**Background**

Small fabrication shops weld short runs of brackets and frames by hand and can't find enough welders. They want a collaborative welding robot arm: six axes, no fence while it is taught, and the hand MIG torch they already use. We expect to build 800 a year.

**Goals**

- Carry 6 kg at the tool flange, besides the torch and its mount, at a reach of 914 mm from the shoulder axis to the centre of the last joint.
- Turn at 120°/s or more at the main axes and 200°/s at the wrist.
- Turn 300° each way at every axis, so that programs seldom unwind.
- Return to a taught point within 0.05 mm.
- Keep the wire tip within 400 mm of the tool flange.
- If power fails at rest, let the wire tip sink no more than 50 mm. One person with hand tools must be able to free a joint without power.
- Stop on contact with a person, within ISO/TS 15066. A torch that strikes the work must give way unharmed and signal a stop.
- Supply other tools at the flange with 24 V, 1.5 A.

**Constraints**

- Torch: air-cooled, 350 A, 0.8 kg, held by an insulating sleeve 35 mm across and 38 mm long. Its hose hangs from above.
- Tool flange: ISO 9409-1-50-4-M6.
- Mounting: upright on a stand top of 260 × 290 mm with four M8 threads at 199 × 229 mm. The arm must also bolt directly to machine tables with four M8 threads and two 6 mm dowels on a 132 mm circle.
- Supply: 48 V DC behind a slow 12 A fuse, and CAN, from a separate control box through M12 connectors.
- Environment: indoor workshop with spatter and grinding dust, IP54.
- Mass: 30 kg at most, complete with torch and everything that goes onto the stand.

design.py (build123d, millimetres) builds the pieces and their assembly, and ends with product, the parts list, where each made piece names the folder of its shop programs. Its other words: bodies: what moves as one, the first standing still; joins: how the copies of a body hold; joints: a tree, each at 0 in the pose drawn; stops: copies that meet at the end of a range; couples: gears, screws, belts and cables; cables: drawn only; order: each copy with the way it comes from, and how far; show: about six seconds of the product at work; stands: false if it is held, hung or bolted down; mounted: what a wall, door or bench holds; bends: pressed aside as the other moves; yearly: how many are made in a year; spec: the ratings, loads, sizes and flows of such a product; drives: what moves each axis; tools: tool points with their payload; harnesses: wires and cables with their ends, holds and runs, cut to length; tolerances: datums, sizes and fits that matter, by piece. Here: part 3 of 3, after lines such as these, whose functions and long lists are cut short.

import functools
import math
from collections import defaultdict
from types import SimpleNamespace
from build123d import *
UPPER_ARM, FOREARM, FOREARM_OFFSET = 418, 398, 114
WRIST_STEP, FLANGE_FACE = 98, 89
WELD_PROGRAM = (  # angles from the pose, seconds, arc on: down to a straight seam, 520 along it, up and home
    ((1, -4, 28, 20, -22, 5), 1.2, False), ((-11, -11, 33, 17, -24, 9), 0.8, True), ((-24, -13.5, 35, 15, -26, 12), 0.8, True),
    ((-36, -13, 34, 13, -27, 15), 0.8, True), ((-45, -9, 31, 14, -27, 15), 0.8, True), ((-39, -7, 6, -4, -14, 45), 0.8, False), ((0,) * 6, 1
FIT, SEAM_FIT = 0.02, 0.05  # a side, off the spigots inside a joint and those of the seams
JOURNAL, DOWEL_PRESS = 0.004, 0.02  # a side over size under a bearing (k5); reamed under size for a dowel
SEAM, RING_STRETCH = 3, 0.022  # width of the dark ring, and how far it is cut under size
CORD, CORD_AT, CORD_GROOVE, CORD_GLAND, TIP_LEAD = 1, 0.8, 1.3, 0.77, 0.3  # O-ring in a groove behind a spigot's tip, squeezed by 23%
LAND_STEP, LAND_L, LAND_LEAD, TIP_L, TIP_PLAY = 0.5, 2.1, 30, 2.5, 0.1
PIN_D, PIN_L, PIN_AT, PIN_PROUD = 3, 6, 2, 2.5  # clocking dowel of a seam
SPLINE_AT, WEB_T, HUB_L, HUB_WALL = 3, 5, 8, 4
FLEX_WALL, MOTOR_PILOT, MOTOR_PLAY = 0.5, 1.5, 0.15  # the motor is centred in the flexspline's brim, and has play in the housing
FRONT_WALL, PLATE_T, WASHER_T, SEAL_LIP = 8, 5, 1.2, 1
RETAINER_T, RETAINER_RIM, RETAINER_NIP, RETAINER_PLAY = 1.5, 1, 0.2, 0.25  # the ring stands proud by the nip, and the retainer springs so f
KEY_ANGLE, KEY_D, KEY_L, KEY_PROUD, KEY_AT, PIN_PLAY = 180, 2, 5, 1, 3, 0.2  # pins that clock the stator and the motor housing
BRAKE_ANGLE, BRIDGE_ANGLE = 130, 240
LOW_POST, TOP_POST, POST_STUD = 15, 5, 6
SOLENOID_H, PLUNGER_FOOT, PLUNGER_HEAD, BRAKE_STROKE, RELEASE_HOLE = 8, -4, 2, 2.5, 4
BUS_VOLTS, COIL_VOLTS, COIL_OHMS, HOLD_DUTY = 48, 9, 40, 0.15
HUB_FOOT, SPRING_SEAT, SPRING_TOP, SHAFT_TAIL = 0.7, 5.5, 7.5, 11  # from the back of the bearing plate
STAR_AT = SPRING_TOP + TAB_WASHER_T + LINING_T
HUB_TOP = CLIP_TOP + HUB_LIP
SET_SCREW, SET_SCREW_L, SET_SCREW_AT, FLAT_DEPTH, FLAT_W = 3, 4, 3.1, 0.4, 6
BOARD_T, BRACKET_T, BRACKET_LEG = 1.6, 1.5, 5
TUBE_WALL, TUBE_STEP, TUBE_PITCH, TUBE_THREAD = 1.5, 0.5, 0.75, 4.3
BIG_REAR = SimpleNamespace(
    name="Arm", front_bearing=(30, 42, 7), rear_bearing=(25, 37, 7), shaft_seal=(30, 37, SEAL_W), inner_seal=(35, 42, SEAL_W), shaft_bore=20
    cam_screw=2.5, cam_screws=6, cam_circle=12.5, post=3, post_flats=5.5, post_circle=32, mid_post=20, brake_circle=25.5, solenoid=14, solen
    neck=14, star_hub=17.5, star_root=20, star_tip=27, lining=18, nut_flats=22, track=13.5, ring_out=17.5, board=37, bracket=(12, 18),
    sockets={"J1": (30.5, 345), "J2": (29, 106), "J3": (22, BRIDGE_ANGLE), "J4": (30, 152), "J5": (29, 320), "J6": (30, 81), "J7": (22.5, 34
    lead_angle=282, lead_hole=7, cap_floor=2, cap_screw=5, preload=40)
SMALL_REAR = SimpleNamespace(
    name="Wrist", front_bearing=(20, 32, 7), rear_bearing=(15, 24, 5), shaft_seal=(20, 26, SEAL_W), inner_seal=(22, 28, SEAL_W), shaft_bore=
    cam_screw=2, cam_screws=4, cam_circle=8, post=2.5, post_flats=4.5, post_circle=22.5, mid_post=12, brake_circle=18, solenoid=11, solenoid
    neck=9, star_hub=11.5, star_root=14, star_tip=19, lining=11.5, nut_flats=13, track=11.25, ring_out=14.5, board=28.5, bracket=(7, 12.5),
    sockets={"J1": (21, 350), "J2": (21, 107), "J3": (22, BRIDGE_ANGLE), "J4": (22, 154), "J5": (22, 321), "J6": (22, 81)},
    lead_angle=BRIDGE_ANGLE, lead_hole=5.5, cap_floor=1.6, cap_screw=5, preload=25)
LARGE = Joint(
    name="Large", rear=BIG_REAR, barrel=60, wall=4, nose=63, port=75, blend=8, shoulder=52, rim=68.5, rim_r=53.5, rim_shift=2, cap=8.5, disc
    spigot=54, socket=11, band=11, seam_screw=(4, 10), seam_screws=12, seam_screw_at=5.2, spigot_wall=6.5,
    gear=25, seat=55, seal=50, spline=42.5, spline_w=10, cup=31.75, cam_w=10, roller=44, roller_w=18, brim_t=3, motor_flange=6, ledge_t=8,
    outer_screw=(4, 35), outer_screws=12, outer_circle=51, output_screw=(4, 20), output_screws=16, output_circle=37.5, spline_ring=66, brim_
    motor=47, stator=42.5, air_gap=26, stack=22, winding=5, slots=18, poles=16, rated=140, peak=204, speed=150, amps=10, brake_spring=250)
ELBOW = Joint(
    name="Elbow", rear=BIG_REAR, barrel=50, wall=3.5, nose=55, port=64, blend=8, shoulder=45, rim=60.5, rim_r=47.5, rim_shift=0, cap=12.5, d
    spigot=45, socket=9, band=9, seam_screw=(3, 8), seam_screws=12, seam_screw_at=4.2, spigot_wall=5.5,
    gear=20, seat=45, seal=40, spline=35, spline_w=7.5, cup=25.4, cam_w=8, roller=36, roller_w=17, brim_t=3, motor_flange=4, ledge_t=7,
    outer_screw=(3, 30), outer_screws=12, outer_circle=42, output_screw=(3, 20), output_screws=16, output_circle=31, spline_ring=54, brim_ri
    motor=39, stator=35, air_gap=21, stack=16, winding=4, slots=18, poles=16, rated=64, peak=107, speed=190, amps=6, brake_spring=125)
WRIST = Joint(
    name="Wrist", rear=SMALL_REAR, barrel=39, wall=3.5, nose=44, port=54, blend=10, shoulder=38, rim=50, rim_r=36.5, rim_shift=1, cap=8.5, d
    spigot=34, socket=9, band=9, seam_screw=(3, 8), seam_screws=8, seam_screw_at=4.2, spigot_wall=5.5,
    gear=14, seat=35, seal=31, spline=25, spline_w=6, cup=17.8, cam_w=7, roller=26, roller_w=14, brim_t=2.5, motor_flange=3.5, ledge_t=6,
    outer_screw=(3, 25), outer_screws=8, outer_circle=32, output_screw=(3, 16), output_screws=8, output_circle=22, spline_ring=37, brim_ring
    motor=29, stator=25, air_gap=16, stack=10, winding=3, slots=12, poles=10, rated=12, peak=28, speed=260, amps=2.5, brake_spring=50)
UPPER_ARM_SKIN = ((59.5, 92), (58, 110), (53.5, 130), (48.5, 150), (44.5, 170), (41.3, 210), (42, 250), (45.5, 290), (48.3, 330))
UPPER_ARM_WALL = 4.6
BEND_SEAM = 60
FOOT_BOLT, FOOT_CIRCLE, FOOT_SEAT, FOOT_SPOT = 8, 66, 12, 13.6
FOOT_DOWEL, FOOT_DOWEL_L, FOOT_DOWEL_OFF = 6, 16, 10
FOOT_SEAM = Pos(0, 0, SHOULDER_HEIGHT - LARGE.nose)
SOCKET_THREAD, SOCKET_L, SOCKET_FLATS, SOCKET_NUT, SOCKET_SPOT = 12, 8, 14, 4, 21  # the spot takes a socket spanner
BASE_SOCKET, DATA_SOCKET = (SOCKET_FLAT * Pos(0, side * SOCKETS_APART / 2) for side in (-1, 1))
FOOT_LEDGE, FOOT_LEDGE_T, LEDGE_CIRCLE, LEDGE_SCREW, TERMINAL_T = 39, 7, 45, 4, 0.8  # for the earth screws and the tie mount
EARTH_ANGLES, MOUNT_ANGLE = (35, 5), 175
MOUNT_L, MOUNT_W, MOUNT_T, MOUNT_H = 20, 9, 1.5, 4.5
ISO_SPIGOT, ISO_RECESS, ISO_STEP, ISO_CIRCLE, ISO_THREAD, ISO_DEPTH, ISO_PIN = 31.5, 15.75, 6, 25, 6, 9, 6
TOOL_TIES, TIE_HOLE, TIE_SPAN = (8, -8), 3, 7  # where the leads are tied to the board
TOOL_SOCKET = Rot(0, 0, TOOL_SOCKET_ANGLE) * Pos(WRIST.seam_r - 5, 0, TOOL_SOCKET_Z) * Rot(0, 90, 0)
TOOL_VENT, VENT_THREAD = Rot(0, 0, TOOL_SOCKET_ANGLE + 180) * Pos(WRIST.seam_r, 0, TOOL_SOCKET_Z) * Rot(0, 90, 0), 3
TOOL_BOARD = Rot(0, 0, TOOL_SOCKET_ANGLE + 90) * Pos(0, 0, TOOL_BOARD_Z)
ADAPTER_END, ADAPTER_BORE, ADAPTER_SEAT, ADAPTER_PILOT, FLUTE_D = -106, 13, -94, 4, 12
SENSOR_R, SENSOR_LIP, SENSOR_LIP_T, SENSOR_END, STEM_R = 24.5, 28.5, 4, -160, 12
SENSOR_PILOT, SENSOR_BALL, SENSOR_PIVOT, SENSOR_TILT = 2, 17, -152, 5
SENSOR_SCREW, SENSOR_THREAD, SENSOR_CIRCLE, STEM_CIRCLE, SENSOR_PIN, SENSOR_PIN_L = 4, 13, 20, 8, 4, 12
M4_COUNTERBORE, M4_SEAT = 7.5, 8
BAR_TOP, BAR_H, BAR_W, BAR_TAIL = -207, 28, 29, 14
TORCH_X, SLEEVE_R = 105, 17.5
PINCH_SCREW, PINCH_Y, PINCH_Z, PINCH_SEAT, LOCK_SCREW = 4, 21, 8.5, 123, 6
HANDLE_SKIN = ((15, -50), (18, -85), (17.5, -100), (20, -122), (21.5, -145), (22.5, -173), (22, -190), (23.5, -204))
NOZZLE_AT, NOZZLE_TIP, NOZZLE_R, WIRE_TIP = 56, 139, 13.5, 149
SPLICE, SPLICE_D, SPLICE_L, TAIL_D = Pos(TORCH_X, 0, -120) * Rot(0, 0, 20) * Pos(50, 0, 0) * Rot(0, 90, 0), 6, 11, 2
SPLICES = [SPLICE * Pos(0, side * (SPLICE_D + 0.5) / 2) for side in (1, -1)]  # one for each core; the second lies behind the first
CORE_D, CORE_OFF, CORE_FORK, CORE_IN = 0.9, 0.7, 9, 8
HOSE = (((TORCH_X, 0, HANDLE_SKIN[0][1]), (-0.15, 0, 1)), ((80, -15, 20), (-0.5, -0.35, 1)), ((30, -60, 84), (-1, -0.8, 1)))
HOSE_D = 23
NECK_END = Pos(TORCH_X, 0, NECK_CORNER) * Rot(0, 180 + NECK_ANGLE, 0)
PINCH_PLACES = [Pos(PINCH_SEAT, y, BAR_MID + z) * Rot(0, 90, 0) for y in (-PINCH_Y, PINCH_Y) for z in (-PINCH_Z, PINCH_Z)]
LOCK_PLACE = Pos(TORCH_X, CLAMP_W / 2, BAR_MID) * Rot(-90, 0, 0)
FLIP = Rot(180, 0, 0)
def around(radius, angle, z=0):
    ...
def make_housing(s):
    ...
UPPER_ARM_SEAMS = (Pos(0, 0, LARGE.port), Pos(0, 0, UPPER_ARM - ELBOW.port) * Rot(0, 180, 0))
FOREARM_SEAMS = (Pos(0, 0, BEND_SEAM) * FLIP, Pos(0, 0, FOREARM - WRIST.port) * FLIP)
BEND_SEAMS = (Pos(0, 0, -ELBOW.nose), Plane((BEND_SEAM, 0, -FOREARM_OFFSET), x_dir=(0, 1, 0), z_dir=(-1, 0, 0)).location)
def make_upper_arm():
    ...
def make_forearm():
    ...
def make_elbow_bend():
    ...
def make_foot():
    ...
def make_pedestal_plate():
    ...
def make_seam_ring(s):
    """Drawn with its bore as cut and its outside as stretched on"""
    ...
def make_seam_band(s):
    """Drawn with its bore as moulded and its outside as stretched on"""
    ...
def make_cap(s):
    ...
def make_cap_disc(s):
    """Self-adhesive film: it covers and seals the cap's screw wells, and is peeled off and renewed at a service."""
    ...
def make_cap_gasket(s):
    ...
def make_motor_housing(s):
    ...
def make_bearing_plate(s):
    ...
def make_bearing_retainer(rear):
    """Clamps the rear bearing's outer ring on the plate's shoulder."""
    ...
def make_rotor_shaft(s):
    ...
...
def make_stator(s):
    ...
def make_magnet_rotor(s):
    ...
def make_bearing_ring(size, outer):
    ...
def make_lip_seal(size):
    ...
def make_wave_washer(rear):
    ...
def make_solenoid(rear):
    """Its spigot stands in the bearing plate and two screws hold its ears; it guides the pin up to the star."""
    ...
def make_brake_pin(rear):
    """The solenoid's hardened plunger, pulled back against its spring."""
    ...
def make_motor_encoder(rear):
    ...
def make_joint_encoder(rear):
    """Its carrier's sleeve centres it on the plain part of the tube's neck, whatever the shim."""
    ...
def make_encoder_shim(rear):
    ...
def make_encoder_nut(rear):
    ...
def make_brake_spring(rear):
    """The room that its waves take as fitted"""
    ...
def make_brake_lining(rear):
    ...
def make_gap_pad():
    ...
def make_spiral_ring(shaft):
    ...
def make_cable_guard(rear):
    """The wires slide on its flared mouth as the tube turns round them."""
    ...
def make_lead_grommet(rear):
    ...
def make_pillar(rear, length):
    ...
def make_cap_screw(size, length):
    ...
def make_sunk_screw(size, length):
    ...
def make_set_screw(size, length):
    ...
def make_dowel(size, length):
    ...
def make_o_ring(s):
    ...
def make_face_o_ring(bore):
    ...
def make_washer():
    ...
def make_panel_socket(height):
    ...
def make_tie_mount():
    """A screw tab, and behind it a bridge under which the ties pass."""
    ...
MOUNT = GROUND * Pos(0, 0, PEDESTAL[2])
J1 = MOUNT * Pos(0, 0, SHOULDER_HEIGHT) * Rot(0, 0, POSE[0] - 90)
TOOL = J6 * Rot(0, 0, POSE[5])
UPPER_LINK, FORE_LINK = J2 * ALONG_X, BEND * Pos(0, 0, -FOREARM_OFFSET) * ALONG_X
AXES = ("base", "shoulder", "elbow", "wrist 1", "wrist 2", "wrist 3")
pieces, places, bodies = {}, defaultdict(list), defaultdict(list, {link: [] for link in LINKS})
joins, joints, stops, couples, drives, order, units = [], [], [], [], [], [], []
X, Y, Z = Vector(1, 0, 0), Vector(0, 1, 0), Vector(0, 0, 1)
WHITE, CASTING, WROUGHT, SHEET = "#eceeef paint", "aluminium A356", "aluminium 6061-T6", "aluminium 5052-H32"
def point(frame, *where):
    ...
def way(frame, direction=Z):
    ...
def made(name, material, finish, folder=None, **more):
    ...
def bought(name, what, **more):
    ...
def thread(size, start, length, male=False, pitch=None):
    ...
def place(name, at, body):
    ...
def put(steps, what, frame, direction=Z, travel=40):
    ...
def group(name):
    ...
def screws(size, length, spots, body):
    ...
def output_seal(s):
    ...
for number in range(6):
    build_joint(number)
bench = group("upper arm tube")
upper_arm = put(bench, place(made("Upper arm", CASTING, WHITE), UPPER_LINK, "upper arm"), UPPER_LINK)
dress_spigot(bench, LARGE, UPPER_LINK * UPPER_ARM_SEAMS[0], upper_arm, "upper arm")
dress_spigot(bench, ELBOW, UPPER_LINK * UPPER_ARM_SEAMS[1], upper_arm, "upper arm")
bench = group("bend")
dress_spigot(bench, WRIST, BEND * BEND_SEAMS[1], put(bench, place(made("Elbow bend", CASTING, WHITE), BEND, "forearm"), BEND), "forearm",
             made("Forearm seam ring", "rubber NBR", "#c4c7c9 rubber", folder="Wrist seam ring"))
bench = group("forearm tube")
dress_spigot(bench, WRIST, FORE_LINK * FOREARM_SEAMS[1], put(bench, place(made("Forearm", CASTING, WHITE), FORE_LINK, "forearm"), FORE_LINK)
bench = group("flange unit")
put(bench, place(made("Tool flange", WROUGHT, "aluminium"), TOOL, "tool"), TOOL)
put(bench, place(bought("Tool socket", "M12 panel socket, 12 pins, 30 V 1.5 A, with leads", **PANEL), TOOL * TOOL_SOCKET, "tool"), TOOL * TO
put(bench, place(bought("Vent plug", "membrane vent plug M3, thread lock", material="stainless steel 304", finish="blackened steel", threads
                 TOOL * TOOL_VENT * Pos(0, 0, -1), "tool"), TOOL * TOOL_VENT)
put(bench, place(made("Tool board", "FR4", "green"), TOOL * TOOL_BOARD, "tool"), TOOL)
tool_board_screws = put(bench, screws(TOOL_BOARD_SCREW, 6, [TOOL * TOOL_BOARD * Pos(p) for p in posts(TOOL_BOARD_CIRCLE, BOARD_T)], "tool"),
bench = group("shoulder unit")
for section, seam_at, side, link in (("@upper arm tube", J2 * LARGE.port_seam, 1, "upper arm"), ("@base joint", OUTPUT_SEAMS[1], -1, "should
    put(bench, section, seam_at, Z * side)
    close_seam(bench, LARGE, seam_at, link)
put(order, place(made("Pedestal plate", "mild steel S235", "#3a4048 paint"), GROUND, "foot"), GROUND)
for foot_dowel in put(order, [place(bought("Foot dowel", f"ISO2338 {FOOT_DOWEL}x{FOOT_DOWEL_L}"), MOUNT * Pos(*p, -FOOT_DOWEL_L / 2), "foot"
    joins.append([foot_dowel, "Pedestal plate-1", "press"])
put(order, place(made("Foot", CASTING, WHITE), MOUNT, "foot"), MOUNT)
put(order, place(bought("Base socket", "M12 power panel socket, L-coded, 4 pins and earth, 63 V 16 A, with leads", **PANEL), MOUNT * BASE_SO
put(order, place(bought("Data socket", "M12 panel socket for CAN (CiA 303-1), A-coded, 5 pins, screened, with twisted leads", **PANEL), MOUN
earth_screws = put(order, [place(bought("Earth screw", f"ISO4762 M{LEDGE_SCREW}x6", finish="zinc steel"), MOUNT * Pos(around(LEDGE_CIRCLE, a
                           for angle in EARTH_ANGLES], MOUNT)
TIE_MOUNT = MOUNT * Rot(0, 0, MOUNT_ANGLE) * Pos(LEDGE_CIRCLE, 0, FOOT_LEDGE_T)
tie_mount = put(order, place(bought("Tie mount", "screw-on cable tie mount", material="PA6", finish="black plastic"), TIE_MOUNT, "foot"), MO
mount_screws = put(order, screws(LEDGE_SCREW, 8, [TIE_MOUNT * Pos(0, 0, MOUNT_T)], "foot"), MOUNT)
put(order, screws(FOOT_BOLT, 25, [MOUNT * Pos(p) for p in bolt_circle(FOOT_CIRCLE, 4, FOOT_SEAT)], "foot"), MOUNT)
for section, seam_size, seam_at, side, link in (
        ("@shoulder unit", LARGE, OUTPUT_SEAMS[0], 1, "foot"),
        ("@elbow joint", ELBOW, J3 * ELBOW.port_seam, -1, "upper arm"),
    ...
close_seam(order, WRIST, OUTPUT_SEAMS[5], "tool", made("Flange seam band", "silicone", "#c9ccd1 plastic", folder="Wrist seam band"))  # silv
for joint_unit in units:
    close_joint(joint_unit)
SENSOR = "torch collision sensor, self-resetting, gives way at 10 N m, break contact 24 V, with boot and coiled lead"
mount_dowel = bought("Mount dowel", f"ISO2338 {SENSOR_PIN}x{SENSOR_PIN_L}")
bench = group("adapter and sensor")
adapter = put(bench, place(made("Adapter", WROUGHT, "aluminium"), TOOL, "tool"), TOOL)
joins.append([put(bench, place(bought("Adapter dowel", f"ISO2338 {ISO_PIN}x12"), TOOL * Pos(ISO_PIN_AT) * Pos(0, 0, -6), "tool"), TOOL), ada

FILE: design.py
joins.append([put(bench, place(mount_dowel, TOOL * Pos(SENSOR_PIN_AT) * Pos(0, 0, -SENSOR_PIN_L / 2), "tool"), TOOL, -Z), adapter, "press"])
sensor = put(bench, [
    place(bought("Sensor case", SENSOR, material=WROUGHT, finish="aluminium", threads=[thread(SENSOR_SCREW, p, -SENSOR_THREAD) for p in SENSOR_HOLES]), TOOL, "tool"),
    place(bought("Sensor stem", SENSOR, material="stainless steel 420", finish="steel", threads=[thread(SENSOR_SCREW, p, SENSOR_THREAD) for p in STEM_HOLES]), TOOL, "torch")], TOOL, -Z)
put(bench, screws(SENSOR_SCREW, 20, [TOOL * Pos(x, y, -FLANGE_FACE - M4_SEAT) for x, y, _ in SENSOR_HOLES], "tool"), TOOL)
joints.append({"name": "collision sensor", "type": "ball", "on": "tool", "moves": "torch", "at": point(TOOL, 0, 0, SENSOR_PIVOT), "axis": way(TOOL),
               "range": dict.fromkeys(("tilt", "lean", "turn"), [-SENSOR_TILT, SENSOR_TILT]), "holds_by": sensor})
bench = group("dowelled bar")
torch_bar = put(bench, place(made("Torch bar", WROUGHT, "aluminium"), TOOL, "torch"), TOOL)
joins.append([put(bench, place(mount_dowel, TOOL * Pos(STEM_PIN_AT) * Pos(0, 0, -SENSOR_PIN_L / 2), "torch"), TOOL), torch_bar, "press"])
put(order, "@adapter and sensor", TOOL, -Z)
put(order, screws(ISO_THREAD, 12, [TOOL * Pos(x, y, ADAPTER_SEAT) * FLIP for x, y, _ in ISO_HOLES], "tool"), TOOL, -Z, 140)
put(order, place(bought("Sensor boot", SENSOR, material="rubber NBR", finish="black rubber"), TOOL, "tool"), TOOL, -Z, 60)
put(order, "@dowelled bar", TOOL, -Z)
stem_screws = put(order, screws(SENSOR_SCREW, 30, [TOOL * Pos(x, y, BAR_TOP - BAR_H + M4_SEAT) * FLIP for x, y, _ in STEM_HOLES], "torch"), TOOL, -Z, 60)
MIG = "air-cooled MIG welding torch, 350 A, with insulating sleeve"
put(order, [place(bought(name, MIG, material=material, finish=finish, grams=grams), TOOL * at, "torch") for name, material, finish, grams, at in (
    ("Torch handle", "PA6-GF30", "#222426 plastic", 420, Pos()), ("Torch sleeve", "phenolic laminate", "#c9b4a8 plastic", 18, Pos()),
    ("Torch trigger", "PA6", "#a8222e plastic", 8, Pos()), ("Torch neck", "copper", "#1b1c1e rubber", 190, Pos()),
    ("Gas nozzle", "copper", "nickel", 110, NECK_END), ("Contact tip", "copper", "copper", 60, NECK_END))], TOOL, X, 60)
put(order, place(made("Torch clamp", WROUGHT, "aluminium"), TOOL, "torch"), TOOL, X, 60)
put(order, screws(PINCH_SCREW, 30, [TOOL * p for p in PINCH_PLACES], "torch"), TOOL, X, 60)
put(order, place(bought("Lock screw washer", "large washer ISO 7093 M6", material="stainless steel 304", finish="steel"), TOOL * LOCK_PLACE, "torch"), TOOL * LOCK_PLACE)
put(order, screws(LOCK_SCREW, 12, [TOOL * LOCK_PLACE * Pos(0, 0, 1.6)], "torch"), TOOL * LOCK_PLACE)
order.append({"put": [place(bought("Coiled lead", SENSOR, material="TPU", finish="#1b1c1e plastic", grams=25), TOOL, "tool")], "in_place": "wound"})
splice_cap = bought("Splice cap", "closed-end crimp splice for two wires of AWG26", material="PA6", finish="#eceeef plastic")
splice_caps = [put(order, place(splice_cap, TOOL * at, "tool"), TOOL * at, Z, 15) for at in SPLICES]
joins.extend([["Torch clamp-1", "Torch sleeve-1", "clamp"], ["Sensor boot-1", "Sensor case-1", "press"], *([cap, "Coiled lead-1", "crimp"] for cap in splice_caps)])
joins.append(["Coiled lead-1", "Sensor case-1", "glue"])  # potted in its hole by the sensor's maker

# ================================================================ wiring
# +48V        from the control box, behind its slow 12 A fuse: base socket (two pins of 16 A), then 2 x 0.5 mm2 (14 A in PTFE) or AWG16, and MR30 plugs (15 A) from board to board as far as the elbow.
#             That is 576 W without end. All axes at rated torque and full speed would take 37 A, so the controller holds moves to 30 A, for two seconds.
# +48V_WRIST  from J7 of the elbow's board, behind F1, slow 5 A: AWG22, from wrist 1 on AWG24 (5 A in PTFE), and Nano-Fit plugs (6 A) through the wrists, whose 6.6 A last three seconds at the most.
# +48V_TOOL   from J1 of the last wrist's board, behind F1, slow 2 A: AWG26 and an XH plug (3 A).
# +48V_BRAKE  on each drive board, behind F2, slow 0.5 A: AWG26 and a PH plug (2 A).
# PE          from the base socket to a screw in the foot, and from a second screw along the power leads; each board earths its housing through a pillar or screw.
# +5V, +3V3   on each drive board from U1, 0.6 A, and U7: encoders; processor and CAN transceiver. The tool board's U1 makes +3V3.
# +24V        on the tool board from U4, behind F1, quick 2 A: tool socket. The outputs Q1 and Q2 limit their own current.
# CAN: a screened cable from the control box to pins 4 and 5 of the data socket, whose shell earths the screen; then a twisted pair from board to board, on J5 and J6.
#      The tool board ends it with 120 ohms. The transceivers bear 58 V, more than their protectors let through.
# Each motor: bridge Q1 to Q6 under U4 of its joint's board, by its motor lead on J3, for peaks of 14.6, 10 and 4.7 A; shunts R20 to R22 sense collisions.
# Each brake: Q7 with diode D4, by its brake lead on J4: 1.2 A for 30 ms pulls the pin, 0.18 A (15% at 20 kHz) holds it, and without current its spring sets it.
# Each pair of encoders, 17 bits: U5 reads the rotor, which commutates and places the joint; U6 reads the output, which tells the rotor's turn. They need no cable.
# The collision sensor's contact goes up the torch and its hose to a safety input of the control box.
# Stop button and contactors are in the control box: the drives slow the arm, then +48V is cut and all six pins drop in. If power fails at speed, the stars slip.
# The bus leads are loose, fine-stranded wires in thin PTFE, which slide on each other, and lie untwisted in the middle of each axis's range.
# They are so thin that the stretch along an axis bears its whole turn: through base and shoulder, two wires share each pole and its solder cup.
# Motor and bus leads are threaded while their pieces are offered up, and listed after them
TOOL_WIRES = (("+24V_OUT", "brown"), ("+24V_OUT", "red"), ("GND", "blue"), ("GND", "black"), ("DI1", "white"), ("DI2", "grey"), ("DO1", "pink"), ("DO2", "violet"),
              ("AI", "orange"), ("AO", "white"), ("RS485_A", "yellow"), ("RS485_B", "green"))
CAN_WIRES = [["CANH", "in.1", "out.1", "AWG26 PTFE flex white", 0.05], ["CANL", "in.2", "out.2", "AWG26 PTFE flex blue", 0.05]]
HEAVY, LIGHT, PAIR = 2.8, 1.6, 1.2  # the middle of a bundle over what it is tied to
TIES = {  # for each socket: its tie's radius and angle, the way along it, its lift, and the free length from the plug
    "Arm": {"J1": (13.5, 345, 165, HEAVY, 22), "J2": (15, 72, 350, HEAVY, 25), "J5": (15, 318, 138, PAIR, 25), "J6": (23.5, 60, 10, PAIR, 24), "J7": (15, 350, 170, LIGHT, 14)},
    "Wrist": {"J1": (9.75, 350, 170, LIGHT, 15), "J2": (9.75, 78, 333, LIGHT, 31), "J5": (9.75, 315, 135, PAIR, 18), "J6": (16.5, 60, 15, PAIR, 17)}}
UNIT_LEADS = {"Large": (80, 50), "Elbow": (85, 50), "Wrist": (60, 50)}  # free lengths of the motor's and the brake's
harnesses = []


def bus_end(unit, ref, aside=0):
    """A bus plug, its tie on the bracket, and the way on from there: out of the port from J2 and J6, or down the centre tube, which it may leave aside."""
    s, rear, at = unit.size, unit.size.rear, unit.at
    radius, angle, along, lift, short = TIES[rear.name][ref]
    if ref in ("J2", "J6"):
        side = 16 if ref == "J2" else 30
        onward = [around(rear.board + lift + 1, side, s.bracket_z - 8), around(s.motor + lift + 1, side - 6, s.plate_z)]
    else:
        beside = (rear.tube / 2 - TUBE_WALL) * (-0.5 if ref == "J5" else 0.25)
        onward = [(0, beside, s.tube_end), (aside, beside, s.tube_z - 2)]
    end = {"board": unit.board, "ref": ref, "keyed": "each plug is tied within reach of its own socket only"}
    if rear is SMALL_REAR and ref == "J1":  # the one housing that doesn't pass its tube
        end["fitted_in_place"] = True
    return SimpleNamespace(end=end, short=short, points=[point(at, *p) for p in onward],
                           tie={"tie": unit.bracket, "at": point(at, *around(radius, angle, s.bracket_z + BRACKET_T + lift)), "along": way(at, Vector(around(1, along)))})


def foot_end(socket, at, side, lift, short, loop):
    """Leads of a socket in the foot, their tie on the mount, and a loop from there to the axis."""
    inlet, tie = MOUNT * at * Pos(0, 0, -SOCKET_L) * FLIP, TIE_MOUNT * Pos(-side, -MOUNT_L / 2, MOUNT_H + lift)
    return SimpleNamespace(end={"on": socket, "by": "lead", "at": point(inlet), "out": way(inlet), "row": way(MOUNT), "after": socket}, short=short,
                           points=[point(MOUNT, *around(*p)) for p in loop], tie={"tie": tie_mount, "at": point(tie), "along": way(tie, Y), "after": mount_screws[0]})


def tool_end(ref, x, lift, short):
    at = TOOL * TOOL_BOARD
    return SimpleNamespace(end={"board": "Tool board-1", "ref": ref, "after": tool_board_screws[-1]}, short=short, points=[],
                           tie={"tie": "Tool board-1", "at": point(at, x, 0, BOARD_T + lift), "along": way(at, X), "after": tool_board_screws[-1]})


def power_wires(gauge, amps, plus="+48V", pin=1, strands=1):
    size, share = f"{gauge} PTFE flex", amps / strands
    poles = [plus, f"in.{pin}", "out.1", f"{size} red", share], ["GND", "in.2", "out.2", f"{size} black", share], ["PE", "in.3", "out.3", f"{size} green-yellow"]
    return [list(wire) for wire in poles for _ in range(strands)]


def bus_lead(name, after, first, second, length, wires, between=(), **holds):
    via = ["in", first.short, "in tie", length, *first.points, *between, *reversed(second.points), "out tie", second.short, "out"]
    harnesses.append({"name": name, "after": after, "ends": {"in": first.end, "out": second.end}, "holds": {"in tie": first.tie, "out tie": second.tie, **holds},
                      "runs": [{"via": via, "cover": "twisted"} if wires is CAN_WIRES else via], "wires": wires})
    return harnesses[-1]


def unit_lead(name, after, board, ref, source, frame, length, points, wires, **run):
    """The wires that a bought unit comes with; they leave it along the frame's z."""
    harnesses.append({
        "name": name, "after": after, "ends": {"unit": {"on": source, "by": "lead", "at": point(frame), "out": way(frame)}, "plug": {"board": board, "ref": ref, "fitted_in_place": True}},
        "runs": [{"via": ["unit", length, *points, "plug"], **run}], "wires": [[net, f"unit.{pin}", f"plug.{pin}", *wire] for pin, (net, *wire) in enumerate(wires, 1)]})


def joint_leads(unit):
    """Motor and brake leads rise round the edge of the board and drop into their sockets."""
    s, rear, at = unit.size, unit.size.rear, unit.at

    def round_edge(ref, start, gap, height):
        edge, (radius, angle) = rear.board + gap, rear.sockets[ref]
        return [point(at, *around(edge, start, s.board_z)), point(at, *around((edge + radius) / 2, (start + angle) / 2, s.board_z + height))]

    gauge = {"Large": "AWG16", "Elbow": "AWG18", "Wrist": "AWG22"}[s.name]
    unit_lead(f"{unit.axis} motor lead", unit.last, unit.board, "J3", unit.stator, at * Pos(around(s.lead_circle, rear.lead_angle, s.stack_z + s.stack + s.winding)),
              UNIT_LEADS[s.name][0], round_edge("J3", rear.lead_angle, 3, rear.mid_post + 8),
              [(f"PHASE_{phase}", f"{gauge} PTFE {colour}", s.amps) for phase, colour in zip("UVW", ("red", "white", "black"))])
    unit_lead(f"{unit.axis} brake lead", unit.last, unit.board, "J4", unit.solenoid,
              at * Rot(0, 0, BRAKE_ANGLE) * Pos(rear.brake_circle + rear.solenoid / 2, 0, s.plate_z + SOLENOID_H / 2) * Rot(0, 90, 0),
              UNIT_LEADS[s.name][1], round_edge("J4", rear.sockets["J4"][1], 2.5, 15), [(net, "AWG26 PTFE blue", HOLD_DUTY * BUS_VOLTS / COIL_OHMS) for net in ("+48V_BRAKE", "BRAKE")], cover="sleeve")


def upper_arm_tapes(angle, lift):
    wall = [Vector(around(r - UPPER_ARM_WALL - lift, angle, z)) for r, z in UPPER_ARM_SKIN]
    return {f"tape {n}": {"by": "tape", "on": upper_arm, "at": point(UPPER_LINK, *wall[k]), "along": way(UPPER_LINK, (wall[k + 1] - wall[k - 1]).normalized())}
            for n, k in enumerate((2, 5, 7), 1)}


for joint_unit in units:
    joint_leads(joint_unit)
base, shoulder, elbow, wrist_1, wrist_2, wrist_3 = units
foot_loop = [(38, 215, 12), (30, 270, 11), (22, 325, 9), (10, 0, 11)]
base_lead = bus_lead("Base lead", "@shoulder unit", foot_end("Base socket-1", BASE_SOCKET, 0.3, HEAVY, 88, foot_loop), bus_end(base, "J1"), 310, power_wires("0.5 mm2", 12, strands=2))
data_loop = [(r + 5, angle, z) for r, angle, z in foot_loop]
data_lead = bus_lead("Base CAN lead", "@shoulder unit", foot_end("Data socket-1", DATA_SOCKET, -3.8, PAIR, 68, data_loop), bus_end(base, "J5", aside=4), 310, CAN_WIRES)
data_lead["wires"] = [[net, f"in.{pin}", *rest] for pin, (net, _, *rest) in zip((4, 5), CAN_WIRES)]
bus_lead("Shoulder lead", "@base joint", bus_end(base, "J2"), bus_end(shoulder, "J1"), 305, power_wires("0.5 mm2", 11, strands=2), [point(J1, 52, 28, 0), point(J1, 56, 12, -8)])
bus_lead("Shoulder CAN lead", "@base joint", bus_end(base, "J6"), bus_end(shoulder, "J5", aside=-4), 262, CAN_WIRES, [point(J1, 52, 22, 4), point(J1, 55, 12, -14)])
along_arm = ["tape 1", 85, "tape 2", 85, "tape 3", 141]
bus_lead("Upper arm lead", "@elbow joint", bus_end(shoulder, "J2"), bus_end(elbow, "J2"), 142, power_wires("AWG16", 10), along_arm, **upper_arm_tapes(90, HEAVY))
bus_lead("Upper arm CAN lead", "@elbow joint", bus_end(shoulder, "J6"), bus_end(elbow, "J6"), 133, CAN_WIRES, along_arm, **upper_arm_tapes(70, PAIR))
along_forearm = [point(FORE_LINK, 0, 0, z) for z in (BEND_SEAM, FOREARM - 100)]
bus_lead("Forearm lead", "@wrist 1 joint", bus_end(elbow, "J7"), bus_end(wrist_1, "J2"), 590, power_wires("AWG22", 5, "+48V_WRIST>+48V"), along_forearm)
bus_lead("Forearm CAN lead", "@wrist 1 joint", bus_end(elbow, "J5"), bus_end(wrist_1, "J6"), 570, CAN_WIRES, along_forearm)
for inner, outer, current in ((wrist_1, wrist_2, 4.5), (wrist_2, wrist_3, 3)):
    power_bow, pair_bow = ([point(inner.at, 0, beside, WRIST.tube_z - 18)] for beside in (1, -4))  # the slack lies past the tube's mouth
    bus_lead(f"{outer.axis.title()} lead", f"@{outer.axis} joint", bus_end(inner, "J1"), bus_end(outer, "J2"), 195, power_wires("AWG24", current), power_bow)
    bus_lead(f"{outer.axis.title()} CAN lead", f"@{outer.axis} joint", bus_end(inner, "J5"), bus_end(outer, "J6"), 190, CAN_WIRES, pair_bow)
bus_lead("Tool lead", "@flange unit", bus_end(wrist_3, "J1"), tool_end("J1", TOOL_TIES[0], 3, 7), 125, power_wires("AWG26", 1.2, "+48V_TOOL>+48V", 4))
bus_lead("Tool CAN lead", "@flange unit", bus_end(wrist_3, "J5"), tool_end("J3", TOOL_TIES[1], 1.7, 3), 125, CAN_WIRES)
unit_lead("Tool port lead", "Tool socket-1", "Tool board-1", "J2", "Tool socket-1", TOOL * TOOL_SOCKET * Pos(0, 0, -SOCKET_L) * FLIP, 58, [point(TOOL * TOOL_BOARD, 12, -6, -12)],
          [(net, f"AWG28 PTFE {colour}", 1 if net in ("+24V_OUT", "GND") else 0.1) for net, colour in TOOL_WIRES])

# Each sensor wire is crimped to one core of the coiled lead, in a cap of its own. They are tied to the handle, and go on beside the hose.
handle = TOOL * TORCH
crimps = {f"cap {k}": {"on": cap, "by": "splice", "at": point(TOOL * at, -CORE_OFF, 0, 0), "out": way(TOOL * at, -Z), "along": way(TOOL * at, -Z), "body": "tool"}
          for k, (cap, at) in enumerate(zip(splice_caps, SPLICES), 1)}
harnesses.append({"name": "Sensor wire", "after": splice_caps[-1],
                  "ends": {**crimps, "hose": {"by": "open", "body": "torch", "at": point(TOOL, *(Vector(HOSE[1][0]) + (12, 0, 6))), "out": way(TOOL, -Vector(HOSE[1][1]).normalized())}},
                  "holds": {"fork": {"at": point(TOOL * SPLICE, -5, 0, -CORE_FORK), "along": way(TOOL * SPLICE, Vector(-1, 0, -1).normalized())},
                            "tie": {"tie": "Torch handle-1", "at": point(handle, 17.5, 0, -60), "along": way(TOOL)}},
                  "runs": [*([cap, 11, "fork"] for cap in crimps), ["fork", 81, "tie", 97, "hose"]],
                  "wires": [[f"STOP{k}", f"{cap}.1", f"hose.{k}", "AWG26 flex grey", 0.02] for k, cap in enumerate(crimps, 1)]})

# The earth comes from the socket to the first screw, and goes on with the base lead from the second. As on every L-coded socket, 1 and 4 are plus, 2 and 3 the return.
rings = [{"on": screw, "by": f"ring M{LEDGE_SCREW}", "at": point(MOUNT, *around(LEDGE_CIRCLE, angle, FOOT_LEDGE_T)), "out": way(MOUNT, Vector(around(1, angle + 140))), "row": way(MOUNT), "after": screw}
         for screw, angle in zip(earth_screws, EARTH_ANGLES)]
earth_pin = MOUNT * BASE_SOCKET * Pos(0, -3.5, -SOCKET_L) * FLIP
harnesses.append({"name": "Earth lead", "after": earth_screws[0], "ends": {"in": {"on": "Base socket-1", "by": "lead", "at": point(earth_pin), "out": way(earth_pin)}, "earth": rings[0]},
                  "runs": [["in", 51, "earth"]], "wires": [["PE", "in.1", "earth.1", "AWG16 silicone green-yellow"]]})
base_lead["ends"]["earth"] = rings[1]
base_lead["ends"]["out"]["fitted_in_place"] = True  # the socket's wires go through its hole in the foot first
base_lead["runs"].append(["earth", 95, "in tie"])
for k, wire in enumerate(base_lead["wires"]):
    wire[1] = {"+48V": ("in.1", "in.4"), "GND": ("in.2", "in.3"), "PE": ("earth.1", "earth.1")}[wire[0]][k % 2]

# ================================================================ fits that are held closer than the process does by itself
tolerances = {}


def hold(name, face, *rounds, faces=()):
    """The face that a piece seats on, its round features as (point, band) with the register first, and its faces as (point, plus or minus)."""
    tolerances[name] = {"general": "ISO 2768-mK", "datums": [face, rounds[0][0]],
                        "features": [{"at": at, "size": band} for at, band in rounds] + [{"at": at, "place": band} for at, band in faces]}


def socket_fits(s, seam):
    return (point(seam, -s.spigot, 0, -(SEAM + s.socket) / 2), "H7"), (point(seam, -s.land, 0, (LAND_L - SEAM) / 2 - s.socket), "H8")


def spigot_fits(s, seam):
    tip = -SEAM / 2 - s.socket
    return (point(seam, SEAM_FIT - s.spigot, 0, tip / 2), "h7"), (point(seam, CORD_GLAND - s.land, 0, tip + CORD_AT + CORD_GROOVE / 2), "h8")


def seam_face(s, seam):
    return point(seam, 1 - s.land, 0, -SEAM / 2 - s.socket)


for s in (LARGE, ELBOW, WRIST):
    (front_in, front_out, _), (rear_in, rear_out, _), nose_seam = s.rear.front_bearing, s.rear.rear_bearing, Pos(0, 0, -s.nose)
    hub_bore = (s.rear.tube / 2 - TUBE_STEP, 0, s.tube_z + HUB_L / 2)
    hold(f"{s.name} housing", (s.seat - 1, 0, s.ledge_z), ((s.seat, 0, s.brim_z), "H7"), *socket_fits(s, s.port_seam))
    # With the brim's H6, the pilot keeps the wave generator within 0.022 of the gear's axis. Three lengths of +-0.05 set the wave washer's room.
    hold(f"{s.name} motor housing", (s.motor - 1, 0, s.motor_end), ((s.roller, 0, s.motor_z - MOTOR_PILOT / 2), "h6"), ((front_out / 2, 0, s.motor_z + 4), "H6"),
         ((s.stator, 0, s.stack_z + 4), "H7"), ((s.rear.shaft_seal[1] / 2, 0, s.motor_z - 2), "H8"), ((s.seat - MOTOR_PLAY, 0, (s.motor_z + s.ledge_z) / 2), "h9"),
         ((s.motor, 0, s.stack_z + 4), "h9"), faces=[((front_out / 2 - 1, 0, s.washer_z), 0.05), ((s.roller + 2, 0, s.motor_z), 0.05)])
    hold(f"{s.name} bearing plate", (s.motor - 1, 0, s.motor_end), ((s.stator - FIT, 0, s.motor_end - 1), "h6"), ((rear_out / 2, 0, s.rear_bearing_z + 3), "H7"),
         ((s.motor, 0, s.plate_z - 2), "h9"),
         faces=[((rear_out / 2 - 1, 0, s.rear_bearing_z), 0.05), ((rear_out / 2 + 0.8, 0, s.retainer_z - RETAINER_NIP), 0.03), ((s.motor - 1, 0, s.plate_z), 0.05)])
    hold(f"{s.name} rotor shaft", (front_in / 2 + 1, 0, s.motor_z + FRONT_WALL), ((front_in / 2 + JOURNAL, 0, s.motor_z + 4), "js5"), ((rear_in / 2 + JOURNAL, 0, s.rear_bearing_z + 3), "js5"),
         ((s.rear.rotor_bore / 2 - FIT, 0, s.stack_z + 4), "h7"), faces=[((rear_in / 2 + 0.5, 0, s.rear_bearing_z), 0.05), ((s.rear.shaft_bore / 2 + 0.5, 0, s.shaft_end), 0.05)])
    hold(f"{s.name} output flange", (s.spline - 1, 0, s.spline_z), ((s.spline, 0, s.spline_z + 1), "H7"), (hub_bore, "JS6"), ((s.rear.inner_seal[1] / 2, 0, s.recess_z + 2), "H8"),
         ((s.seal, 0, s.nose_face + 2), "h9"), *spigot_fits(s, nose_seam), faces=[((s.rear.tube / 2 + 2, 0, s.recess_z), 0.05)])
    hold(f"{s.name} centre tube", (s.rear.tube / 2 - TUBE_STEP / 2, 0, s.recess_z), (hub_bore, "js6"), faces=[((s.rear.tube / 2 - TUBE_STEP / 2, 0, s.shim_z), 0.05)])
for r in (BIG_REAR, SMALL_REAR):
    hold(f"{r.name} brake hub", (r.shaft_bore / 2 + 1, 0, SHAFT_TAIL), ((r.rear_bearing[0] / 2 + FIT, 0, SET_SCREW_AT), "H7"), ((r.neck - FIT, 0, STAR_AT), "h7"),
         faces=[((r.shaft_bore / 2 + 1, 0, HUB_TOP), 0.05)])
hold("Foot", seam_face(LARGE, FOOT_SEAM), *socket_fits(LARGE, FOOT_SEAM))
hold("Upper arm", seam_face(LARGE, UPPER_ARM_SEAMS[0]), *spigot_fits(LARGE, UPPER_ARM_SEAMS[0]), *spigot_fits(ELBOW, UPPER_ARM_SEAMS[1]))
hold("Elbow bend", seam_face(ELBOW, BEND_SEAMS[0]), *socket_fits(ELBOW, BEND_SEAMS[0]), *spigot_fits(WRIST, BEND_SEAMS[1]))
hold("Forearm", seam_face(WRIST, FOREARM_SEAMS[0]), *socket_fits(WRIST, FOREARM_SEAMS[0]), *spigot_fits(WRIST, FOREARM_SEAMS[1]))
hold("Tool flange", (ISO_RECESS + 3, 0, -FLANGE_FACE), ((ISO_RECESS, 0, 3 - FLANGE_FACE), "H7"), ((ISO_SPIGOT, 0, 3 - FLANGE_FACE), "h8"), ((*ISO_PIN_AT[:2], 3 - FLANGE_FACE), "H7"),
     *socket_fits(WRIST, Pos(0, 0, -WRIST.nose)))
hold("Adapter", (ISO_SPIGOT - 2, 0, -FLANGE_FACE), ((ISO_RECESS - FIT, 0, 2 - FLANGE_FACE), "h6"), ((ADAPTER_BORE, 0, ADAPTER_END + 2), "H7"))
hold("Torch bar", (0, 0, BAR_TOP - SENSOR_PILOT), ((STEM_R, 0, BAR_TOP - 1), "H7"))


def copies(name, piece):
    return [at * piece for at in places[name]]


if __name__ == "__main__":
    assembly = Compound(children=[
        *copies("Pedestal plate", make_pedestal_plate()),  # Pedestal plate
        *copies("Foot", make_foot()),  # Foot
        *copies("Upper arm", make_upper_arm()),  # Upper arm
        *copies("Elbow bend", make_elbow_bend()),  # Elbow bend
        *copies("Forearm", make_forearm()),  # Forearm
        *copies("Tool flange", make_tool_flange()),  # Tool flange
        *copies("Tool board", make_tool_board()),  # Tool board
        *copies("Adapter", make_adapter()),  # Adapter
        *copies("Sensor case", make_sensor_case()),  # Sensor case
        *copies("Sensor stem", make_sensor_stem()),  # Sensor stem
        *copies("Sensor boot", make_sensor_boot()),  # Sensor boot
        *copies("Torch bar", make_torch_bar()),  # Torch bar
        *copies("Torch clamp", make_torch_clamp()),  # Torch clamp
        *copies("Torch handle", make_torch_handle()),  # Torch handle
        *copies("Torch sleeve", make_torch_sleeve()),  # Torch sleeve
        *copies("Torch trigger", make_torch_trigger()),  # Torch trigger
        *copies("Torch neck", make_torch_neck()),  # Torch neck
        *copies("Gas nozzle", make_gas_nozzle()),  # Gas nozzle
        *copies("Contact tip", make_contact_tip()),  # Contact tip
        *copies("Coiled lead", make_coiled_lead()),  # Coiled lead
        *copies("Splice cap", make_splice_cap()),  # Splice cap
        *copies("Large housing", make_housing(LARGE)),  # Large housing
        *copies("Large cap", make_cap(LARGE)),  # Large cap
        *copies("Large cap disc", make_cap_disc(LARGE)),  # Large cap disc
        *copies("Large cap gasket", make_cap_gasket(LARGE)),  # Large cap gasket
        *copies("Large seam ring", make_seam_ring(LARGE)),  # Large seam ring
        *copies("Large seam band", make_seam_band(LARGE)),  # Large seam band
        *copies("Large seam O-ring", make_o_ring(LARGE)),  # Large seam O-ring
        *copies("Large brim O-ring", make_face_o_ring(LARGE.brim_ring)),  # Large brim O-ring
        *copies("Large spline O-ring", make_face_o_ring(LARGE.spline_ring)),  # Large spline O-ring
        *copies("Large brake spring", make_brake_spring(LARGE.rear)),  # Large brake spring
        *copies("Large motor housing", make_motor_housing(LARGE)),  # Large motor housing
        *copies("Large bearing plate", make_bearing_plate(LARGE)),  # Large bearing plate
        *copies("Large rotor shaft", make_rotor_shaft(LARGE)),  # Large rotor shaft
        *copies("Large output flange", make_output_flange(LARGE)),  # Large output flange
        *copies("Large centre tube", make_centre_tube(LARGE)),  # Large centre tube
        *copies("Large flexspline", make_flexspline(LARGE)),  # Large flexspline
        *copies("Large circular spline", make_circular_spline(LARGE)),  # Large circular spline
        *copies("Large wave generator", make_wave_generator(LARGE)),  # Large wave generator
        *copies("Large crossed roller outer ring", make_roller_outer_ring(LARGE)),  # Large crossed roller outer ring
        *copies("Large crossed roller inner ring", make_roller_inner_ring(LARGE)),  # Large crossed roller inner ring
        *copies("Large motor stator", make_stator(LARGE)),  # Large motor stator
        *copies("Large motor rotor", make_magnet_rotor(LARGE)),  # Large motor rotor
        *copies("Large output seal", make_lip_seal(output_seal(LARGE))),  # Large output seal
        *copies("Elbow housing", make_housing(ELBOW)),  # Elbow housing
        *copies("Elbow cap", make_cap(ELBOW)),  # Elbow cap
        *copies("Elbow cap disc", make_cap_disc(ELBOW)),  # Elbow cap disc
        *copies("Elbow cap gasket", make_cap_gasket(ELBOW)),  # Elbow cap gasket
        *copies("Elbow seam ring", make_seam_ring(ELBOW)),  # Elbow seam ring
        *copies("Elbow seam band", make_seam_band(ELBOW)),  # Elbow seam band
        *copies("Elbow seam O-ring", make_o_ring(ELBOW)),  # Elbow seam O-ring
        *copies("Elbow brim O-ring", make_face_o_ring(ELBOW.brim_ring)),  # Elbow brim O-ring
        *copies("Elbow spline O-ring", make_face_o_ring(ELBOW.spline_ring)),  # Elbow spline O-ring
        *copies("Elbow brake spring", make_brake_spring(ELBOW.rear)),  # Elbow brake spring
        *copies("Elbow motor housing", make_motor_housing(ELBOW)),  # Elbow motor housing
        *copies("Elbow bearing plate", make_bearing_plate(ELBOW)),  # Elbow bearing plate
        *copies("Elbow rotor shaft", make_rotor_shaft(ELBOW)),  # Elbow rotor shaft
        *copies("Elbow output flange", make_output_flange(ELBOW)),  # Elbow output flange
        *copies("Elbow centre tube", make_centre_tube(ELBOW)),  # Elbow centre tube
        *copies("Elbow flexspline", make_flexspline(ELBOW)),  # Elbow flexspline
        *copies("Elbow circular spline", make_circular_spline(ELBOW)),  # Elbow circular spline
        *copies("Elbow wave generator", make_wave_generator(ELBOW)),  # Elbow wave generator
        *copies("Elbow crossed roller outer ring", make_roller_outer_ring(ELBOW)),  # Elbow crossed roller outer ring
        *copies("Elbow crossed roller inner ring", make_roller_inner_ring(ELBOW)),  # Elbow crossed roller inner ring
        *copies("Elbow motor stator", make_stator(ELBOW)),  # Elbow motor stator
        *copies("Elbow motor rotor", make_magnet_rotor(ELBOW)),  # Elbow motor rotor
        *copies("Elbow output seal", make_lip_seal(output_seal(ELBOW))),  # Elbow output seal
        *copies("Wrist housing", make_housing(WRIST)),  # Wrist housing
        *copies("Wrist cap", make_cap(WRIST)),  # Wrist cap
        *copies("Wrist cap disc", make_cap_disc(WRIST)),  # Wrist cap disc
        *copies("Wrist cap gasket", make_cap_gasket(WRIST)),  # Wrist cap gasket
        *copies("Wrist seam ring", make_seam_ring(WRIST)),  # Wrist seam ring
        *copies("Wrist seam band", make_seam_band(WRIST)),  # Wrist seam band
        *copies("Wrist seam O-ring", make_o_ring(WRIST)),  # Wrist seam O-ring

        *copies("Wrist brim O-ring", make_face_o_ring(WRIST.brim_ring)),  # Wrist brim O-ring
        *copies("Wrist spline O-ring", make_face_o_ring(WRIST.spline_ring)),  # Wrist spline O-ring
        *copies("Wrist brake spring", make_brake_spring(WRIST.rear)),  # Wrist brake spring
        *copies("Wrist motor housing", make_motor_housing(WRIST)),  # Wrist motor housing
        *copies("Wrist bearing plate", make_bearing_plate(WRIST)),  # Wrist bearing plate
        *copies("Wrist rotor shaft", make_rotor_shaft(WRIST)),  # Wrist rotor shaft
        *copies("Wrist output flange", make_output_flange(WRIST)),  # Wrist output flange
        *copies("Wrist centre tube", make_centre_tube(WRIST)),  # Wrist centre tube
        *copies("Wrist flexspline", make_flexspline(WRIST)),  # Wrist flexspline
        *copies("Wrist circular spline", make_circular_spline(WRIST)),  # Wrist circular spline
        *copies("Wrist wave generator", make_wave_generator(WRIST)),  # Wrist wave generator
        *copies("Wrist crossed roller outer ring", make_roller_outer_ring(WRIST)),  # Wrist crossed roller outer ring
        *copies("Wrist crossed roller inner ring", make_roller_inner_ring(WRIST)),  # Wrist crossed roller inner ring
        *copies("Wrist motor stator", make_stator(WRIST)),  # Wrist motor stator
        *copies("Wrist motor rotor", make_magnet_rotor(WRIST)),  # Wrist motor rotor
        *copies("Wrist output seal", make_lip_seal(output_seal(WRIST))),  # Wrist output seal
        *copies("Flange seam band", make_seam_band(WRIST)),  # Flange seam band
        *copies("Forearm seam ring", make_seam_ring(WRIST)),  # Forearm seam ring
        *copies("Arm brake star", make_brake_star(BIG_REAR)),  # Arm brake star
        *copies("Arm brake hub", make_brake_hub(BIG_REAR)),  # Arm brake hub
        *copies("Arm brake tab washer", make_tab_washer(BIG_REAR)),  # Arm brake tab washer
        *copies("Arm brake lining", make_brake_lining(BIG_REAR)),  # Arm brake lining
        *copies("Arm brake solenoid", make_solenoid(BIG_REAR)),  # Arm brake solenoid
        *copies("Arm brake pin", make_brake_pin(BIG_REAR)),  # Arm brake pin
        *copies("Arm brake clip", make_spiral_ring(2 * BIG_REAR.neck)),  # Arm brake clip
        *copies("Arm bearing clip", make_spiral_ring(BIG_REAR.rear_bearing[0])),  # Arm bearing clip
        *copies("Arm bearing retainer", make_bearing_retainer(BIG_REAR)),  # Arm bearing retainer
        *copies("Arm encoder shim", make_encoder_shim(BIG_REAR)),  # Arm encoder shim
        *copies("Arm encoder nut, thread lock", make_encoder_nut(BIG_REAR)),  # Arm encoder nut, thread lock
        *copies("Arm cable bracket", make_cable_bracket(BIG_REAR)),  # Arm cable bracket
        *copies("Arm drive board", make_drive_board(BIG_REAR)),  # Arm drive board
        *copies("Arm wave washer", make_wave_washer(BIG_REAR)),  # Arm wave washer
        *copies("Arm cable guard", make_cable_guard(BIG_REAR)),  # Arm cable guard
        *copies("Arm lead grommet", make_lead_grommet(BIG_REAR)),  # Arm lead grommet
        *copies("Arm motor encoder ring", make_motor_encoder(BIG_REAR)),  # Arm motor encoder ring
        *copies("Arm joint encoder ring", make_joint_encoder(BIG_REAR)),  # Arm joint encoder ring
        *copies("Arm shaft seal", make_lip_seal(BIG_REAR.shaft_seal)),  # Arm shaft seal
        *copies("Arm inner seal", make_lip_seal(BIG_REAR.inner_seal)),  # Arm inner seal
        *copies("Arm lower pillar", make_pillar(BIG_REAR, LOW_POST)),  # Arm lower pillar
        *copies("Arm middle pillar", make_pillar(BIG_REAR, BIG_REAR.mid_post)),  # Arm middle pillar
        *copies("Arm top pillar", make_pillar(BIG_REAR, TOP_POST)),  # Arm top pillar
        *copies("Arm cover screw, nylon patch", make_cap_screw(BIG_REAR.post, BIG_REAR.cap_screw)),  # Arm cover screw, nylon patch
        *copies("Wrist brake star", make_brake_star(SMALL_REAR)),  # Wrist brake star
        *copies("Wrist brake hub", make_brake_hub(SMALL_REAR)),  # Wrist brake hub
        *copies("Wrist brake tab washer", make_tab_washer(SMALL_REAR)),  # Wrist brake tab washer
        *copies("Wrist brake lining", make_brake_lining(SMALL_REAR)),  # Wrist brake lining
        *copies("Wrist brake solenoid", make_solenoid(SMALL_REAR)),  # Wrist brake solenoid
        *copies("Wrist brake pin", make_brake_pin(SMALL_REAR)),  # Wrist brake pin
        *copies("Wrist brake clip", make_spiral_ring(2 * SMALL_REAR.neck)),  # Wrist brake clip
        *copies("Wrist bearing clip", make_spiral_ring(SMALL_REAR.rear_bearing[0])),  # Wrist bearing clip
        *copies("Wrist bearing retainer", make_bearing_retainer(SMALL_REAR)),  # Wrist bearing retainer
        *copies("Wrist encoder shim", make_encoder_shim(SMALL_REAR)),  # Wrist encoder shim
        *copies("Wrist encoder nut, thread lock", make_encoder_nut(SMALL_REAR)),  # Wrist encoder nut, thread lock
        *copies("Wrist cable bracket", make_cable_bracket(SMALL_REAR)),  # Wrist cable bracket
        *copies("Wrist drive board", make_drive_board(SMALL_REAR)),  # Wrist drive board
        *copies("Wrist wave washer", make_wave_washer(SMALL_REAR)),  # Wrist wave washer
        *copies("Wrist cable guard", make_cable_guard(SMALL_REAR)),  # Wrist cable guard
        *copies("Wrist lead grommet", make_lead_grommet(SMALL_REAR)),  # Wrist lead grommet
        *copies("Wrist motor encoder ring", make_motor_encoder(SMALL_REAR)),  # Wrist motor encoder ring
        *copies("Wrist joint encoder ring", make_joint_encoder(SMALL_REAR)),  # Wrist joint encoder ring
        *copies("Wrist shaft seal", make_lip_seal(SMALL_REAR.shaft_seal)),  # Wrist shaft seal
        *copies("Wrist inner seal", make_lip_seal(SMALL_REAR.inner_seal)),  # Wrist inner seal
        *copies("Wrist lower pillar", make_pillar(SMALL_REAR, LOW_POST)),  # Wrist lower pillar
        *copies("Wrist middle pillar", make_pillar(SMALL_REAR, SMALL_REAR.mid_post)),  # Wrist middle pillar
        *copies("Wrist top pillar", make_pillar(SMALL_REAR, TOP_POST)),  # Wrist top pillar
        *copies("Wrist cover screw, nylon patch", make_cap_screw(SMALL_REAR.post, SMALL_REAR.cap_screw)),  # Wrist cover screw, nylon patch
        *copies("Bearing 6802 inner ring", make_bearing_ring(SMALL_REAR.rear_bearing, outer=False)),  # Bearing 6802 inner ring
        *copies("Bearing 6802 outer ring", make_bearing_ring(SMALL_REAR.rear_bearing, outer=True)),  # Bearing 6802 outer ring
        *copies("Bearing 6804 inner ring", make_bearing_ring(SMALL_REAR.front_bearing, outer=False)),  # Bearing 6804 inner ring
        *copies("Bearing 6804 outer ring", make_bearing_ring(SMALL_REAR.front_bearing, outer=True)),  # Bearing 6804 outer ring
        *copies("Bearing 6805 inner ring", make_bearing_ring(BIG_REAR.rear_bearing, outer=False)),  # Bearing 6805 inner ring
        *copies("Bearing 6805 outer ring", make_bearing_ring(BIG_REAR.rear_bearing, outer=True)),  # Bearing 6805 outer ring
        *copies("Bearing 6806 inner ring", make_bearing_ring(BIG_REAR.front_bearing, outer=False)),  # Bearing 6806 inner ring
        *copies("Bearing 6806 outer ring", make_bearing_ring(BIG_REAR.front_bearing, outer=True)),  # Bearing 6806 outer ring
        *copies("Heat block", make_heat_block()),  # Heat block
        *copies("Thermal pad", make_gap_pad()),  # Thermal pad
        *copies("Tie mount", make_tie_mount()),  # Tie mount
        *copies("Earth screw", make_cap_screw(LEDGE_SCREW, 6)),  # Earth screw
        *copies("Base socket", make_panel_socket(10)),  # Base socket
        *copies("Data socket", make_panel_socket(10)),  # Data socket
        *copies("Tool socket", make_panel_socket(4)),  # Tool socket
        *copies("Vent plug", make_set_screw(VENT_THREAD, 4)),  # Vent plug
        *copies("Cap screw M2x6, thread lock", make_cap_screw(2, 6)),  # Cap screw M2x6, thread lock
        *copies("Cap screw M2x10, thread lock", make_cap_screw(2, 10)),  # Cap screw M2x10, thread lock
        *copies("Cap screw M2.5x6, thread lock", make_cap_screw(2.5, 6)),  # Cap screw M2.5x6, thread lock
        *copies("Cap screw M2.5x12, thread lock", make_cap_screw(2.5, 12)),  # Cap screw M2.5x12, thread lock
        *copies("Cap screw M3x16, thread lock", make_cap_screw(3, 16)),  # Cap screw M3x16, thread lock
        *copies("Cap screw M3x20, thread lock", make_cap_screw(3, 20)),  # Cap screw M3x20, thread lock
        *copies("Cap screw M3x25, thread lock", make_cap_screw(3, 25)),  # Cap screw M3x25, thread lock
        *copies("Cap screw M3x30, thread lock", make_cap_screw(3, 30)),  # Cap screw M3x30, thread lock
        *copies("Cap screw M4x8, thread lock", make_cap_screw(4, 8)),  # Cap screw M4x8, thread lock
        *copies("Cap screw M4x20, thread lock", make_cap_screw(4, 20)),  # Cap screw M4x20, thread lock
        *copies("Cap screw M4x30, thread lock", make_cap_screw(4, 30)),  # Cap screw M4x30, thread lock
        *copies("Cap screw M4x35, thread lock", make_cap_screw(4, 35)),  # Cap screw M4x35, thread lock
        *copies("Cap screw M6x12, thread lock", make_cap_screw(6, 12)),  # Cap screw M6x12, thread lock
        *copies("Cap screw M8x25, thread lock", make_cap_screw(8, 25)),  # Cap screw M8x25, thread lock
        *copies("Seam screw M3x8, thread lock", make_sunk_screw(*WRIST.seam_screw)),  # Seam screw M3x8, thread lock
        *copies("Seam screw M4x10, thread lock", make_sunk_screw(*LARGE.seam_screw)),  # Seam screw M4x10, thread lock
        *copies("Set screw, thread lock", make_set_screw(SET_SCREW, SET_SCREW_L)),  # Set screw, thread lock
        *copies("Seam dowel", make_dowel(PIN_D, PIN_L)),  # Seam dowel
        *copies("Motor dowel", make_dowel(PIN_D, PIN_L)),  # Motor dowel
        *copies("Stator pin", make_dowel(KEY_D, KEY_L)),  # Stator pin
        *copies("Mount dowel", make_dowel(SENSOR_PIN, SENSOR_PIN_L)),  # Mount dowel
        *copies("Foot dowel", make_dowel(FOOT_DOWEL, FOOT_DOWEL_L)),  # Foot dowel
        *copies("Adapter dowel", make_dowel(ISO_PIN, 12)),  # Adapter dowel
        *copies("Lock screw washer", make_washer()),  # Lock screw washer
    ])

product = {
    "name": "Collaborative welding robot arm",
    "yearly": 800,
    "pieces": pieces,
    "bodies": dict(bodies),
    "joins": joins,
    "joints": joints,
    "stops": stops,
    "couples": couples,
    "bends": [*(["Sensor boot-1", copy] for copy in ("Sensor stem-1", *stem_screws)), ["Coiled lead-1", "Torch handle-1"], ["Coiled lead-1", "Torch trigger-1"]],
    "drives": drives,
    "tools": [{"on": "Tool flange-1", "at": point(TOOL, 0, 0, -FLANGE_FACE), "payload_kg": 6}],
    "order": order,
    "harnesses": harnesses,
    "stands": False,
    "mounted": ["Pedestal plate-1"],
    # The torch's hose belongs to the welding set and hangs free from above; with it, wrist 3 can't swing the torch past the wrist. Only its first stretch is drawn
    "cables": [{"d": HOSE_D, "finish": "black rubber", "through": [["torch", point(TOOL, *where), way(TOOL, Vector(heading).normalized())] for where, heading in HOSE]}],
    "spec": {"grams": 17500 + 1800 + 6700, "volts": BUS_VOLTS, "watts": 250, "ip": 54,  # arm, torch with its mount (estimated) and plate
             "mates": [["Tool flange-1", f"PCD {2 * ISO_CIRCLE}"], ["Foot-1", f"PCD {2 * FOOT_CIRCLE}"]],
             "flows": [{"of": "argon", "bar": 0.1, "in": point(TOOL, TORCH_X, 0, HANDLE_SKIN[0][1] - 3), "out": point(TOOL * NECK_END, 6, 0, NOZZLE_TIP - 5), "bore": 2}]},
    "tolerances": tolerances,
    "show": [{"move": dict(zip(AXES, angles)), "seconds": seconds, "steady": welding} for angles, seconds, welding in WELD_PROGRAM],
}
